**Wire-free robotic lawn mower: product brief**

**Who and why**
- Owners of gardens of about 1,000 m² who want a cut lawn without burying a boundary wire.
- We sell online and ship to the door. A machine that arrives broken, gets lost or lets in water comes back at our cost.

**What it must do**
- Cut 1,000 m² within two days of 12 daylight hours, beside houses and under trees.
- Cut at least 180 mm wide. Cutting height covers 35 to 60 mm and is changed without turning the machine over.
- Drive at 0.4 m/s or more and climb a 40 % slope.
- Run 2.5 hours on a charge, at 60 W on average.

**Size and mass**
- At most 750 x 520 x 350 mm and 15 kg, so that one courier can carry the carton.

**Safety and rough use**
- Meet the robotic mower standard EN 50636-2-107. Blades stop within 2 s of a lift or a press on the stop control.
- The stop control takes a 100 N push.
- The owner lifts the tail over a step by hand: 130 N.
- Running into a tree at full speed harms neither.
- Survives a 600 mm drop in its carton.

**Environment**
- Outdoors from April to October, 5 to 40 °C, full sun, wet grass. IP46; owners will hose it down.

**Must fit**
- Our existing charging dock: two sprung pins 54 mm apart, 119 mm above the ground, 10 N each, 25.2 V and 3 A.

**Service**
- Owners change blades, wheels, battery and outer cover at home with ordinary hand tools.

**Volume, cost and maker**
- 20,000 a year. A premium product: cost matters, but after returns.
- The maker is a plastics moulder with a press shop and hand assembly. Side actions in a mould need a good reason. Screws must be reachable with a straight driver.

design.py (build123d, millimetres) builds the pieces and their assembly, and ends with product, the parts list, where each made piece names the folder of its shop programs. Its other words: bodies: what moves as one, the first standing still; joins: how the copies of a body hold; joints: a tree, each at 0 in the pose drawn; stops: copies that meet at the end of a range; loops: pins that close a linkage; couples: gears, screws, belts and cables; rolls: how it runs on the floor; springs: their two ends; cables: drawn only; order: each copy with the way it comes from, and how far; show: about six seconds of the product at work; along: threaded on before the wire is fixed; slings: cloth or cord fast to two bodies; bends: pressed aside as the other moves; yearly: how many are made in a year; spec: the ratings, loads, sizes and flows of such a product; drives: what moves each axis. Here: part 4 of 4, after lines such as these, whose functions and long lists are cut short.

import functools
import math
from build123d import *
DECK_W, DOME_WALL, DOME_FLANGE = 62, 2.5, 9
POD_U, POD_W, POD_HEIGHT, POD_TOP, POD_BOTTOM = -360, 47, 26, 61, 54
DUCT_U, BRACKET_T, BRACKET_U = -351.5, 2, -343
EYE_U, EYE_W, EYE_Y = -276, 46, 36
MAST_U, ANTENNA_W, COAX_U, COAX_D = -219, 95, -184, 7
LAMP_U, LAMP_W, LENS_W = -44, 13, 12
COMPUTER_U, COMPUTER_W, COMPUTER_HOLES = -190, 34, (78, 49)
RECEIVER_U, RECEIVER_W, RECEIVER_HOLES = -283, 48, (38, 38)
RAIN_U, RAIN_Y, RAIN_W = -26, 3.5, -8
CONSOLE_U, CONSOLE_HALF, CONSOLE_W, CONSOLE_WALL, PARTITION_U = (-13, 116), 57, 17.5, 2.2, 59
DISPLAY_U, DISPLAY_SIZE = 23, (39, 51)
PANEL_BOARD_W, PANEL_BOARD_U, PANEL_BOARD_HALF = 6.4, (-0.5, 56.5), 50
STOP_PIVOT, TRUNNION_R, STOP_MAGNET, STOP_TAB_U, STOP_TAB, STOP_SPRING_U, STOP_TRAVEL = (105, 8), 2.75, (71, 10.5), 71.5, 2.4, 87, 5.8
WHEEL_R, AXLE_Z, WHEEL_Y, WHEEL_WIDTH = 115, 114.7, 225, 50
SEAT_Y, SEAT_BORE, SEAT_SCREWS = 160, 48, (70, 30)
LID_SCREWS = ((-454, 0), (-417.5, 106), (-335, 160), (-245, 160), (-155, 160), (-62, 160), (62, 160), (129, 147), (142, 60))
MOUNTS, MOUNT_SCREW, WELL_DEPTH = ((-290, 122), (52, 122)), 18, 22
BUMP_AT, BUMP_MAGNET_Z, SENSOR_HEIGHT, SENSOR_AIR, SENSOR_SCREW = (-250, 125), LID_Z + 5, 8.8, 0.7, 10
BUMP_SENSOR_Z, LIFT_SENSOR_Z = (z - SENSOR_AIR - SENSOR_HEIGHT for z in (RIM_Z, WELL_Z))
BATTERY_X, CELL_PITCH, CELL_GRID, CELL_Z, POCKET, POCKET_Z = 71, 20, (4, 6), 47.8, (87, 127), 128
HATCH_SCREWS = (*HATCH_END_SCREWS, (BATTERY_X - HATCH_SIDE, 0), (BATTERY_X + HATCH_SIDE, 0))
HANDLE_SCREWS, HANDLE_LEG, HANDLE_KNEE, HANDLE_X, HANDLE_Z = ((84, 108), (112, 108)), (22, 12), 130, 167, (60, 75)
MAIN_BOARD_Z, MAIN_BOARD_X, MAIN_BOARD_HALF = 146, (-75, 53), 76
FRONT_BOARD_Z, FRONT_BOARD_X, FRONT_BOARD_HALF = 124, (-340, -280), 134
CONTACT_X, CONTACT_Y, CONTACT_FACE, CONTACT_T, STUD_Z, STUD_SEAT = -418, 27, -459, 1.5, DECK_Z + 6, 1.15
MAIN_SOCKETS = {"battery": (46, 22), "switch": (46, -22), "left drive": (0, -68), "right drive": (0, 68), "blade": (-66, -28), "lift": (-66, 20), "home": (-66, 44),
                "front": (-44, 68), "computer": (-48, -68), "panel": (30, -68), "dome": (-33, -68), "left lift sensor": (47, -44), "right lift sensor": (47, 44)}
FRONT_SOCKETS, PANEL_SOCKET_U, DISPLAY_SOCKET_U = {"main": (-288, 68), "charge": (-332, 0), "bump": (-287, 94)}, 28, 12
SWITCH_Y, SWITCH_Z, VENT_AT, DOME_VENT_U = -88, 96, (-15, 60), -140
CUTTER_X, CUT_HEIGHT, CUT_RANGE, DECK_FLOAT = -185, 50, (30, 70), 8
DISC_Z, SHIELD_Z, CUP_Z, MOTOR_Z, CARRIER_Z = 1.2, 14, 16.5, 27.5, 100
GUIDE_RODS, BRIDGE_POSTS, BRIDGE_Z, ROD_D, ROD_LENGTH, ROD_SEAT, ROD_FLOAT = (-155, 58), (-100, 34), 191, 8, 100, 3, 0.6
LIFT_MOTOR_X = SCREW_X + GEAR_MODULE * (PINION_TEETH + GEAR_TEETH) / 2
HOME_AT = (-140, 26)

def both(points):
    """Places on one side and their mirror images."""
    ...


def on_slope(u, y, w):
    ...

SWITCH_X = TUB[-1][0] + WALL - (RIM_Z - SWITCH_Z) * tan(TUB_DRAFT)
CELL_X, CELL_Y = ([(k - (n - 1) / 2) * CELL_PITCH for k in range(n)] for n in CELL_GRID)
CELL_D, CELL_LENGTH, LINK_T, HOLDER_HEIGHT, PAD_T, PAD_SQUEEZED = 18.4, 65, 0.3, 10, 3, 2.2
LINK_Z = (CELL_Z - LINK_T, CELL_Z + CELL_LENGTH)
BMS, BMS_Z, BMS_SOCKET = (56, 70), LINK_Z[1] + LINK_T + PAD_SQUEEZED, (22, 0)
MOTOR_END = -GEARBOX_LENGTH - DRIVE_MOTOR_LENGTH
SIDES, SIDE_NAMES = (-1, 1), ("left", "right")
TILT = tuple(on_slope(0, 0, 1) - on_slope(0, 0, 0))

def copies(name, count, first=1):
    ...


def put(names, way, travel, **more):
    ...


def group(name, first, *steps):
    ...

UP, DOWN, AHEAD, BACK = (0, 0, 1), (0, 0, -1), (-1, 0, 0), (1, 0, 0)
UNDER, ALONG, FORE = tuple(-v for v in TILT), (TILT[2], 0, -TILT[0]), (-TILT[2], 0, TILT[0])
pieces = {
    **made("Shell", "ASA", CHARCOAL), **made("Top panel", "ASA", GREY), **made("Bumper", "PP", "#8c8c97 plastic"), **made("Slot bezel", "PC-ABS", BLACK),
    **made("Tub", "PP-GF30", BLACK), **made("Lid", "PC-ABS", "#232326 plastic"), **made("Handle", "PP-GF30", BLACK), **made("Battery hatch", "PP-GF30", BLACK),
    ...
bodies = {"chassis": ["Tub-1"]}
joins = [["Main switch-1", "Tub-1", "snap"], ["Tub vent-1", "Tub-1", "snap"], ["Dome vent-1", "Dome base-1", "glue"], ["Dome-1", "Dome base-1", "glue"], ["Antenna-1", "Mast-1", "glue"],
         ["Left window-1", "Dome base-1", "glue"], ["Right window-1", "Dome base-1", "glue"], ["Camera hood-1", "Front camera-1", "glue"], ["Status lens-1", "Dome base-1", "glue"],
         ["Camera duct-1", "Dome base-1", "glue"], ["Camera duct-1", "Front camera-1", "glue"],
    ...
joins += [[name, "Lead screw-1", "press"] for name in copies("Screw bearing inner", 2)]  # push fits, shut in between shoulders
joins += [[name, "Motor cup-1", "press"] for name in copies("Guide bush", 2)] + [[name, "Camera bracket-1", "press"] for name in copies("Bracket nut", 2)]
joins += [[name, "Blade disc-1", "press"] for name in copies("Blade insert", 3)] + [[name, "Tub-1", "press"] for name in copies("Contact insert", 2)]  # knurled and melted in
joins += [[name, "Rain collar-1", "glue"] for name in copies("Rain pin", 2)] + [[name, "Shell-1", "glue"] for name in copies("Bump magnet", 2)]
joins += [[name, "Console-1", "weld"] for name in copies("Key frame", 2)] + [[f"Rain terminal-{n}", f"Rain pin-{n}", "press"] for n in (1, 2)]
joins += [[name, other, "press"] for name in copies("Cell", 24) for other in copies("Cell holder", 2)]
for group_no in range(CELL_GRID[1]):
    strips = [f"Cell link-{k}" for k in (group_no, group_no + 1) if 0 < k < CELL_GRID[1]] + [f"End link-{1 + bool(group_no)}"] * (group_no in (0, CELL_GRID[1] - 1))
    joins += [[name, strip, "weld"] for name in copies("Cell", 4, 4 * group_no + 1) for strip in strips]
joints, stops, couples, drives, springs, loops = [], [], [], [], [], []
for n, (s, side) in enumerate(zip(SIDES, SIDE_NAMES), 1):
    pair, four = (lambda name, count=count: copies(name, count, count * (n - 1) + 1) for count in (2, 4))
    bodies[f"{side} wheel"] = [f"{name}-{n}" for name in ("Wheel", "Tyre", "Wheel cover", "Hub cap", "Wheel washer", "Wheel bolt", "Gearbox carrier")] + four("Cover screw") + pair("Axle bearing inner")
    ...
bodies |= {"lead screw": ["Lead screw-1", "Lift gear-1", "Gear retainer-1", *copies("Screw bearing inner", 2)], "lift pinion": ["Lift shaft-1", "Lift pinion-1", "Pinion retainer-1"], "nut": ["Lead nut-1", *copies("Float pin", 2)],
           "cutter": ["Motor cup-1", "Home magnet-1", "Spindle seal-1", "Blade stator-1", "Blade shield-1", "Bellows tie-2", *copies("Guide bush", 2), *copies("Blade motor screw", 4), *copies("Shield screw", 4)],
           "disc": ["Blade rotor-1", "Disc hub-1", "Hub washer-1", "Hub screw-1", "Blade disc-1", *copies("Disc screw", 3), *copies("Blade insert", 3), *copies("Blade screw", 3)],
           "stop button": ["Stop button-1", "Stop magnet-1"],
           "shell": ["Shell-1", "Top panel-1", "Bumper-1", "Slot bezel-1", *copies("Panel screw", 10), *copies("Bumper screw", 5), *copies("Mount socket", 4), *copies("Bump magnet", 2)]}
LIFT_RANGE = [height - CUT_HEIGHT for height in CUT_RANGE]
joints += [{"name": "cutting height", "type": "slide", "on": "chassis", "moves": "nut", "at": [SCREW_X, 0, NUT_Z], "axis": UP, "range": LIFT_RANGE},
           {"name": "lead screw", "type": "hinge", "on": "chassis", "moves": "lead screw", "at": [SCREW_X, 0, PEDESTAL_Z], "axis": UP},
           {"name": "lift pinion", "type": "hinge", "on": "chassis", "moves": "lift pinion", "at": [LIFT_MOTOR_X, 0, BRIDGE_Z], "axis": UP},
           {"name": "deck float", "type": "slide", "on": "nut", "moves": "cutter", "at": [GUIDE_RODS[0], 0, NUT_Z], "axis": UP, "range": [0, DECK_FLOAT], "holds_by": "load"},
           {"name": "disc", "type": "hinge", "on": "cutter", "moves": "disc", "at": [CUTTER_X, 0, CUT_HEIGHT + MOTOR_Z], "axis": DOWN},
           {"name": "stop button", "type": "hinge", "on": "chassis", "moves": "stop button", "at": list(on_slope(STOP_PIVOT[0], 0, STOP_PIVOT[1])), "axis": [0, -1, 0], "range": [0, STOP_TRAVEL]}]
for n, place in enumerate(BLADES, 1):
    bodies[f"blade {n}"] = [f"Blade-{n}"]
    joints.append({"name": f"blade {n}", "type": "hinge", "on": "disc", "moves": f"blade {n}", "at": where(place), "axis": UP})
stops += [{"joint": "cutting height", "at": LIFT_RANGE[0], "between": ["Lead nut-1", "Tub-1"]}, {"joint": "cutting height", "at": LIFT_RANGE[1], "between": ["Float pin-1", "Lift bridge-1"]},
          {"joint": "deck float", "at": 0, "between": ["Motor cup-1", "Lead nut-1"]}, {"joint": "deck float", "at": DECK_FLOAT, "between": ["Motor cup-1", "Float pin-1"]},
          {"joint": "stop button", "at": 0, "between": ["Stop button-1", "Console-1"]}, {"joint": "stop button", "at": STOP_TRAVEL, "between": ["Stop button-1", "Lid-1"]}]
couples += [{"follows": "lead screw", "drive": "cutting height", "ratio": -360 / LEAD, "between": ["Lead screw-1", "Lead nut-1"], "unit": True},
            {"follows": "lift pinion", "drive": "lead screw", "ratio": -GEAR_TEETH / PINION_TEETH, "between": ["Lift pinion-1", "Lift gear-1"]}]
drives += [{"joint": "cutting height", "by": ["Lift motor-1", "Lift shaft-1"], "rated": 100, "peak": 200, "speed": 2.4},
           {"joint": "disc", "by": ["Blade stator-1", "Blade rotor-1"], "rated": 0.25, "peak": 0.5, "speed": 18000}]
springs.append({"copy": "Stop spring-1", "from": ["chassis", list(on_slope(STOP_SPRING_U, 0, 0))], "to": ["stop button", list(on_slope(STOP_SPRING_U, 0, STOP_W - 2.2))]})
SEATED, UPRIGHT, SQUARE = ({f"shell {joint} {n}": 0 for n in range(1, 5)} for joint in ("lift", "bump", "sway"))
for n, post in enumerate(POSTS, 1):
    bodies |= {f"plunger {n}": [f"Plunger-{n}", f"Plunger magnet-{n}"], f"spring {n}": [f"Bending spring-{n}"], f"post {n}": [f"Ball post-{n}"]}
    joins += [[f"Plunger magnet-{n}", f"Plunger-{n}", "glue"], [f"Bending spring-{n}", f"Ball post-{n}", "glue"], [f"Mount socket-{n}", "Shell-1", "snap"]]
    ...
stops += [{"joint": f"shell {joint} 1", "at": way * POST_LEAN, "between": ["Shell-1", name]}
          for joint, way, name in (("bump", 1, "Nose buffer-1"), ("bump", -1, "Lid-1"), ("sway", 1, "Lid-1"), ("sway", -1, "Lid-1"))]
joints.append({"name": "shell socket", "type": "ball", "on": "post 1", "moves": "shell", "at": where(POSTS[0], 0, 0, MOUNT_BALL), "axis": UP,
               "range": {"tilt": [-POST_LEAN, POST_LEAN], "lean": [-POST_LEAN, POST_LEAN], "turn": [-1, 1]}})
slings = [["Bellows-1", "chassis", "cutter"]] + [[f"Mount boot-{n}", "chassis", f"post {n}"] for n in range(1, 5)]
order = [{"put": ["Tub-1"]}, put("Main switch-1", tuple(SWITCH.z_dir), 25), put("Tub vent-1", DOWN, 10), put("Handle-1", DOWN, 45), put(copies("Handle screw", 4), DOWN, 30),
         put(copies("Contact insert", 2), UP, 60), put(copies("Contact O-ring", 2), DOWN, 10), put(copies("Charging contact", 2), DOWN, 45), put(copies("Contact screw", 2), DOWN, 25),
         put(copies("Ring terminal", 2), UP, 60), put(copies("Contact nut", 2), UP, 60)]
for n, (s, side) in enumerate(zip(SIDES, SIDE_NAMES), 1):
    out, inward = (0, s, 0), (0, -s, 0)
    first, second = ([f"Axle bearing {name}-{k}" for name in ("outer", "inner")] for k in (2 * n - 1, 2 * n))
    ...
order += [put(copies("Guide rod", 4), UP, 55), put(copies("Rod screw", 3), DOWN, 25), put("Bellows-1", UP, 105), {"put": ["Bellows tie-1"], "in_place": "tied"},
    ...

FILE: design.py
          group("lift", ["Lead screw-1", "Lead nut-1"], put(["Screw bearing outer-1", "Screw bearing inner-1"], DOWN, 10), put("@cutter", UP, 155), put(copies("Float pin", 2), UP, 60),
                put("@bridge", UP, 80), put("Lift gear-1", UP, 18), put("Lift pinion-1", UP, 14), put(["Gear retainer-1", "Pinion retainer-1"], UP, 5)),
          put("@lift", UP, 155), put(copies("Bridge screw", 3), UP, 20), {"put": ["Bellows tie-2"], "in_place": "tied"},
          put("Blade shield-1", DOWN, 25), put(copies("Shield screw", 4), DOWN, 35), put("Disc hub-1", DOWN, 20), put("Hub washer-1", DOWN, 10), put("Hub screw-1", DOWN, 15),
          put("Front board-1", UP, 85), put(copies("Front board screw", 6), UP, 85), put("Main board-1", UP, 65), put(copies("Main board screw", 6), UP, 70),
          put(copies("Bump sensor", 2) + copies("Lift sensor", 2), UP, 90), put(copies("Bump sensor screw", 4) + copies("Lift sensor screw", 4), UP, 95),
          group("cells", "Cell holder-1", put(copies("Cell", 24), UP, 20), put("Cell holder-2", UP, 15), put(["Cell link-1", "Cell link-3", "Cell link-5"], DOWN, 5),
                put(["Cell link-2", "Cell link-4", *copies("End link", 2)], UP, 5), put("Battery pad-2", UP, 5), put("Protection board-1", UP, 5),
                put("Battery case-1", UP, 80), put("Battery cover-1", DOWN, 5), put("Battery pad-1", DOWN, 5)),
          put("@cells", DOWN, 100), group("hatch", "Battery hatch-1", put("Hatch gasket-1", UP, 8)), put("@hatch", DOWN, 25), put(copies("Hatch screw", len(both(HATCH_SCREWS))), DOWN, 25),
          group("camera", "Camera bracket-1", put(copies("Bracket nut", 2), TILT, 45), put("Front camera-1", TILT, 25), put(copies("Camera screw", 2), ALONG, 10)),
          group("dome", "Dome base-1", put("Mast-1", TILT, 10), put("Mast screw-1", UNDER, 80), put("Antenna-1", TILT, 10), put("Dome vent-1", UNDER, 65),
                put("Satellite receiver-1", UNDER, 60), put(copies("Receiver screw", 4), UNDER, 60), put("Vision computer-1", UNDER, 45), put("Heat spreader-1", UNDER, 35),
                put(copies("Computer screw", 4), UNDER, 45), put("Camera grommet-1", (0, -1, 0), 50), put("Camera grommet-2", (0, 1, 0), 50),
                put("Side camera-1", (0, -1, 0), 50), put("Side camera-2", (0, 1, 0), 50),
                put(copies("Side camera screw", 2), (0, -1, 0), 50), put(copies("Side camera screw", 2, 3), (0, 1, 0), 50), put("Left window-1", (0, -1, 0), 45), put("Right window-1", (0, 1, 0), 45),
                put("Status lens-1", TILT, 30), put("Status lamp-1", UNDER, 35), put("Rain collar-1", ALONG, 50), put(copies("Rain pin", 2), TILT, 30),
                put("@camera", FORE, 40), put(copies("Bracket screw", 2), UNDER, 25), put("Camera duct-1", UNDER, 45),
                put("Dome-1", TILT, 55), put("Camera hood-1", FORE, 55)),
          group("console", "Console-1", put("Display-1", TILT, 10), put(copies("Keypad", 2), UNDER, 22), put(copies("Key frame", 2), UNDER, 18), put("Panel board-1", UNDER, 12), put(copies("Panel board screw", 4), UNDER, 15),
                put("Stop button-1", UNDER, 30), put("Stop magnet-1", UNDER, 18), put("Stop spring-1", UNDER, 28)),
          group("lid", "Lid-1", put("Dome gasket-1", TILT, 20), put("@dome", TILT, 25), put(copies("Dome screw", 8), UNDER, 100), put(copies("Rain terminal", 2), UNDER, 100), put("Console gasket-1", TILT, 20),
                put("@console", TILT, 25), put(copies("Console screw", 6), UNDER, 120), put(copies("Plunger", 4), UP, 30), put(copies("Plunger magnet", 4), UP, 40),
                put(copies("Lift spring", 4), UP, 40), put(copies("Mount cap", 4), UP, 22), put(copies("Mount screw", 8), UP, 25), put(copies("Bending spring", 4), UP, 10),
                put(copies("Ball post", 4), UP, 10), put(copies("Mount boot", 4), UP, 45)),
          put("Seal cord-1", UP, 60), put("@lid", UP, 80), put(copies("Lid screw", len(both(LID_SCREWS))), UP, 25), put("Nose buffer-1", UP, 20)]
for n, (s, side) in enumerate(zip(SIDES, SIDE_NAMES), 1):
    out, inward = (0, s, 0), (0, -s, 0)
    tyre_on = put(f"Tyre-{n}", out, 55)  # the tyre is moulded onto the wheel
    order += [group(f"{side} wheel", f"Wheel-{n}", tyre_on, put(f"Wheel cover-{n}", out, 20), put(copies("Cover screw", 4, 4 * n - 3), inward, 45)),
              put(f"@{side} wheel", out, 50), put(f"Wheel washer-{n}", out, 20), put(f"Wheel bolt-{n}", out, 35), put(f"Hub cap-{n}", out, 12)]
order += [group("shell", "Shell-1", put(copies("Mount socket", 4), UP, 90), put(copies("Bump magnet", 2), UP, 125), put("Top panel-1", UP, 40), put(copies("Panel screw", 10), DOWN, 30), put("Slot bezel-1", BACK, 25),
                {"put": ["Bumper-1"], "path": [[-60, 0, 0]]}, put(copies("Bumper screw", 5), DOWN, 50)),
          {"put": ["@shell"], "path": [[0, 0, 22], [-7, 0, 0], [0, 0, 270]]},
          group("disc", "Blade disc-1", put(copies("Blade insert", 3), DOWN, 10), put(copies("Blade", 3), DOWN, 5), put(copies("Blade screw", 3), DOWN, 10)),
          put("@disc", DOWN, 35), put(copies("Disc screw", 3), DOWN, 35)]


def lead(d, *points, finish="black rubber"):
    """A cable through points (x, y, z, direction), on the chassis unless a body is named last."""
    return {"d": d, "finish": finish, "through": [[body[0] if body else "chassis", [x, y, z], list(Vector(way).normalized())] for x, y, z, way, *body in points]}


def sloped(u, y, w, way):
    return *on_slope(u, y, w), tuple(on_slope(*way) - on_slope(0, 0, 0))


def plug(name, way=DOWN, dx=0):
    x, y = MAIN_SOCKETS[name]
    return x + dx, y, MAIN_BOARD_Z + (11.7 if name in ("battery", "switch") else 7.3), way


def service_loop(up):
    """Slack that lets the lid stand on its left edge, beside the sockets of its three leads."""
    return (-34, 36, 184 + up, (0.6, 1, 0)), (-6, 56, 184 + up, BACK), (16, 32, 184 + up, (0, -1, 0)), (14, -20, 184 + up, (0, -1, 0)), (-8, -46, 184 + up, (-1, -0.4, 0))


# Rails
#   Pack   21.6 V (25.2 V full), 15 A at most: cells, protection board, battery lead, 15 A fuse, main switch.
#   Motor  the pack behind the 16 A relay K1, 14 A at peak. The stop button's two magnetic switches clear a latch: the drivers brake at once, the disc
#          in 0.4 s, and K1 drops 0.9 s later whatever the controller does. 75 ohm across K1 precharge the rail and keep the drivers shorting
#          the windings, the only brake; they pass 2 W at most. Only the keys restart the mower, and not if the rail's reading tells a welded relay.
#   5 V    3 A from the main board's step-down converter: computer, receiver, cameras, motor Hall sensors, relay coil.
#   3.3 V  0.3 A from its linear regulator: controller, inertial unit, panel board, display, front board, lift and bump sensors, encoder.
#   Charge 25.2 V 3 A from the dock: contacts, charging leads, the front board's fuse and diode, front lead, pack.
# Loads
#   Wheel motors (3.2 A at peak) and blade motor (3.6 A, and 7 A for a second at most), with their Hall sensors: one 8 A three-phase driver each; drive and blade leads.
#   The controller reads all phase currents and holds them under these peaks, and eases the blade when its winding's thermistor passes 100 C.
#   Lift motor (limited to 0.3 A) and its encoder: H-bridge, lift lead. Home switch: home lead.
#   Front lift and caster sensors sit on the front board, and the two bump sensors plug into it: front lead. Rear lift sensors: a lead each.
#   A lift by the handle is read only while the wheels drive: both their currents fall to no load while the inertial unit sees the tail rise.
#   Keys, display and stop sensors sit on the panel board: panel lead.
#   Status lamp and rain pins: dome socket. Cameras and receiver: the computer, which the computer lead feeds. Antenna: its coaxial cable.
FRONT_TOP, BMS_TOP, PORT_U = FRONT_BOARD_Z + 7.3, BMS_Z + 1.6, COMPUTER_U - 33.5
cables = [
    lead(6, (BATTERY_X + 22, 0, BMS_TOP + 6.4, UP), (BATTERY_X + 22, 0, 156, UP), (89, -8, 200, (-0.1, -0.6, 1)), (86, -36, 216, (0, -1, 0)), (65, -58, 216, AHEAD), (44, -36, 214, (0, 1, 0)),
         (46, 0, 202, (0, 1, -0.6)), plug("battery")),
    lead(5, (SWITCH_X - 17, SWITCH_Y, SWITCH_Z + 0.4, AHEAD), (88, -83, 120, UP), (86, -76, 148, (-0.1, 0.5, 1)), (81, -52, 172, (-0.3, 1, 0.4)), (63, -29, 177, (-1, 0.45, 0)), plug("switch")),
    lead(6, (CUTTER_X - 8, 0, CUT_HEIGHT + MOTOR_Z + 52, UP, "cutter"), (CUTTER_X - 10, 0, 148, UP, "cutter"), (CUTTER_X - 14, -21, 169, (0, -1, 0), "cutter"), (-172, -80, 160, (1, -0.15, -0.25)), (-140, -81, 156, BACK),
         (-108, -68, 168, (1, 1, 0.6)), (-82, -43, 180, (1, 1, 0)), plug("blade")),
    lead(4, (LIFT_MOTOR_X, 0, BRIDGE_Z - 60, DOWN), (-92, 14, 117, (0, 1, 0)), (-90, 30, 117, (0.2, 1, 0)), (-86, 46, 134, UP), (-86, 46, 158, UP), (-76, 33, 174, (1, -1.3, 0)), plug("lift")),
    lead(3, (HOME_AT[0] + 5.5, HOME_AT[1], BRIDGE_Z - 2.5, BACK), (-116, 40, BRIDGE_Z - 2.5, (1, 1, 0)), (-98, 52, 187, BACK), (-76, 48, 178, (1, -0.3, -1)), plug("home")),
    lead(6, (*FRONT_SOCKETS["main"], FRONT_TOP, UP), (-264, 77, 158, (1, 0.2, 0)), (-150, 81, 160, BACK), (-100, 79, 166, (1, 0, 0.3)), (-66, 73, 177, (1, -0.2, 0)), plug("front")),
    lead(4, sloped(COMPUTER_U + 33.5, -8, COMPUTER_W + 3, BACK), sloped(-132, -12, 27, (1, -0.3, -1.4)), sloped(-118, -19, 6, (1, -0.5, -1.2)), (-153, -34, 202, (1, -0.4, 0)),
         (-100, -44, 204, BACK), (-40, -38, 208, BACK), (-18, -57, 206, (0, -1, 0)), (-36, -72, 194, (-1, 0, -1)), plug("computer")),
    lead(5, plug("panel", UP), (29, -58, 194, (0, 0.7, 1)), (28, -24, 208, (0, 1, 0)), (28, 46, 208, (0, 1, 0)), (4, 68, 204, AHEAD), (-22, 44, 198, (-0.3, -1, 0)),
         (-27, 19, 197, (-0.2, -1, 0)), sloped(PANEL_SOCKET_U, 0, -10, UP), sloped(PANEL_SOCKET_U, 0, PANEL_BOARD_W - 3.6, UP)),
    lead(0.5, sloped(DISPLAY_U - 12, 0, CONSOLE_W - 4.2, AHEAD), sloped(DISPLAY_SOCKET_U - 6, 0, 11, DOWN), sloped(DISPLAY_SOCKET_U - 2, 0, PANEL_BOARD_W + 2.4, BACK), finish="#b8741a plastic"),
    lead(2.5, sloped(LAMP_U, 0, LAMP_W - 4, DOWN), sloped(LAMP_U, 0, 2, DOWN), (-96, 7, 209, (1, 0.6, 0)), (-58, 13, 194, (1, 0.3, -0.7)), *service_loop(-2.4), plug("dome", dx=2)),
    lead(3, sloped(DUCT_U, 0, POD_W - 8, DOWN), sloped(DUCT_U, 0, 10, DOWN), sloped(DUCT_U + 13, 0, -3, BACK), sloped(-290, 2, 14, (1, 0, 0.5)), sloped(-243, 3, COMPUTER_W + 3, BACK),
         sloped(PORT_U, 3, COMPUTER_W + 3, BACK)),
    lead(3, sloped(RECEIVER_U + 20.5, -3, RECEIVER_W - 4, BACK), sloped(PORT_U, -4, COMPUTER_W + 3, BACK)),
    lead(COAX_D, sloped(MAST_U + 21, 0, ANTENNA_W + 7, (1, 0, -0.1)), sloped(COAX_U + 9, 0, DECK_W + 18, DOWN), sloped(COAX_U, 0, DECK_W - 1.5, (-1.1, 0, -1)), sloped(COAX_U - 26, 0, DECK_W - 12, AHEAD),
         sloped(RECEIVER_U + 21, 0, RECEIVER_W + 3, AHEAD), finish="#9a9aa4 plastic"),
]
for s, side in zip(SIDES, SIDE_NAMES):
    back = SEAT_Y + MOTOR_END
    cables += [
        lead(6, (0, s * back, AXLE_Z, (0, -s, 0)), (-20, s * (back - 20), AXLE_Z, AHEAD), (-40, s * back, AXLE_Z, (0, s, 0)), (-39, s * 83, 138, UP), (-38, s * 83, 156, UP),
             (-19, s * 76, 176, (1, -0.4 * s, 0)), plug(f"{side} drive")),
        lead(2.5, (BATTERY_X + 33, s * (CELL_Y[-1] + 4), LINK_Z[1] + LINK_T + 1.2, (0, -s, 0.2)), (BATTERY_X + 27, s * 36, BMS_TOP + 1.4, (-0.4, -s, 0)), (BATTERY_X + 24, s * 29, BMS_TOP + 1.2, (-0.4, -s, 0)),
             finish="red rubber" if s < 0 else "black rubber"),
        lead(2.5, (CONTACT_X + 16, s * CONTACT_Y, STUD_Z + 2, BACK), (-370, s * 16, 124, (1, -0.4 * s, 1.3)), (-346, s * 5, 147, (1, -0.3 * s, 0)),
             (FRONT_SOCKETS["charge"][0], s * 2, FRONT_TOP, DOWN), finish="red rubber" if s < 0 else "black rubber"),
        lead(2.5, sloped(EYE_U, s * (EYE_Y + 3), EYE_W, (0, -s, 0)), sloped(EYE_U, s * 32.2, EYE_W, (0, -s, 0)), sloped(EYE_U + 1, s * 24, 37, DOWN), sloped(-264, s * 20, 27, (1, -0.3 * s, 0)),
             sloped(-240, s * 12, COMPUTER_W + 3, BACK), sloped(PORT_U, s * 12, COMPUTER_W + 3, BACK)),
        lead(1.5, sloped(RAIN_U + 9, s * RAIN_Y, RAIN_W + 1.3, BACK), (-56, s * RAIN_Y + 5, 202, (1, 0.7, -1)), *service_loop(1 - s), plug("dome", dx=-2 + s)),
        lead(2.5, (BUMP_AT[0], s * BUMP_AT[1], BUMP_SENSOR_Z, DOWN), (BUMP_AT[0], s * 108, 118, (0, -s, 0)), (-260, s * 95, 132, (-0.4, 0, 1)), (-275, s * 94, 146, AHEAD),
             (FRONT_SOCKETS["bump"][0], s * FRONT_SOCKETS["bump"][1], FRONT_TOP, DOWN)),
        lead(2.5, (MOUNTS[1][0], s * MOUNTS[1][1], LIFT_SENSOR_Z, DOWN), (MOUNTS[1][0], s * 103, 103, (0, -s, 0)), (56, s * 83, 123, UP), (56, s * 82, 154, UP), (51, s * 62, 172, (0, -s, 0)),
             plug(f"{side} lift sensor")),
    ]
for k in range(-2, 3):  # the balancer's taps; those of the lower links rise through the holders
    y, end, rise = k * CELL_PITCH, BATTERY_X + CELL_X[-1] + 5, BATTERY_X + CELL_X[-1] + 8.3
    climb = [(rise, y, CELL_Z + 4, UP), (rise, y, LINK_Z[1] + 2, UP)] if k % 2 == 0 else [(rise + 0.5, y, LINK_Z[1] + 4.5, UP)]
    cables.append(lead(0.9, (end, y, LINK_Z[k % 2] + LINK_T + 0.4, BACK), *climb, (BATTERY_X + 27.5, 0.6 * y, BMS_TOP + 0.4, (-1, 0, -0.2)), finish="white rubber"))
cables.append(lead(0.9, (BATTERY_X - 36.5, 2.6, CELL_Z + CELL_LENGTH / 2, UP), (BATTERY_X - 38.3, 0, 97, UP), (BATTERY_X - 38.3, 0, LINK_Z[1] + 2, UP),
                   (BATTERY_X - 27.5, 0, BMS_TOP + 0.4, (1, 0, -0.2))))  # the pack's thermistor

product = {
    "name": "Robotic lawn mower", "yearly": 20000, "pieces": pieces, "bodies": bodies, "joins": joins, "joints": joints, "stops": stops, "loops": loops, "couples": couples,
    "drives": drives, "springs": springs, "slings": slings, "bends": [["Nose buffer-1", "Shell-1"]], "cables": cables, "order": order,
    "rolls": {"along": AHEAD, "wheels": [[f"{side} {joint}", f"{name}-{n}"] for joint, name in (("wheel", "Tyre"), ("caster wheel", "Caster wheel")) for n, side in enumerate(SIDE_NAMES, 1)]},
    "show": [{"move": {"cutting height": LIFT_RANGE[1]}, "seconds": 0.6}, {"move": {"cutting height": LIFT_RANGE[0], "disc": 720}, "seconds": 1.2},
             {"move": {"roll": 500, "disc": 3600}, "seconds": 2, "steady": True}, {"move": {"disc": 3960, **SEATED, **dict.fromkeys(UPRIGHT, 14)}, "seconds": 0.3},
             {"move": {"roll": 440, "disc": 4680, "left swivel": 180, "right swivel": 180, **SEATED, **UPRIGHT}, "seconds": 0.7},
             {"move": {"roll": 200, "disc": 5760}, "seconds": 1}, {"move": {"stop button": STOP_TRAVEL}, "seconds": 0.4}],
    "spec": {"grams": 13000, "size": [660, 460, 310], "volts": 21.6, "watts": 60, "ip": 46, "run_hours": 2.5,
             "loads": [{"on": "Handle-1", "newtons": 130, "way": UP, "at": [HANDLE_X - 7, 0, HANDLE_Z[1]]}, {"joint": "stop button", "newtons": 100}]},
}
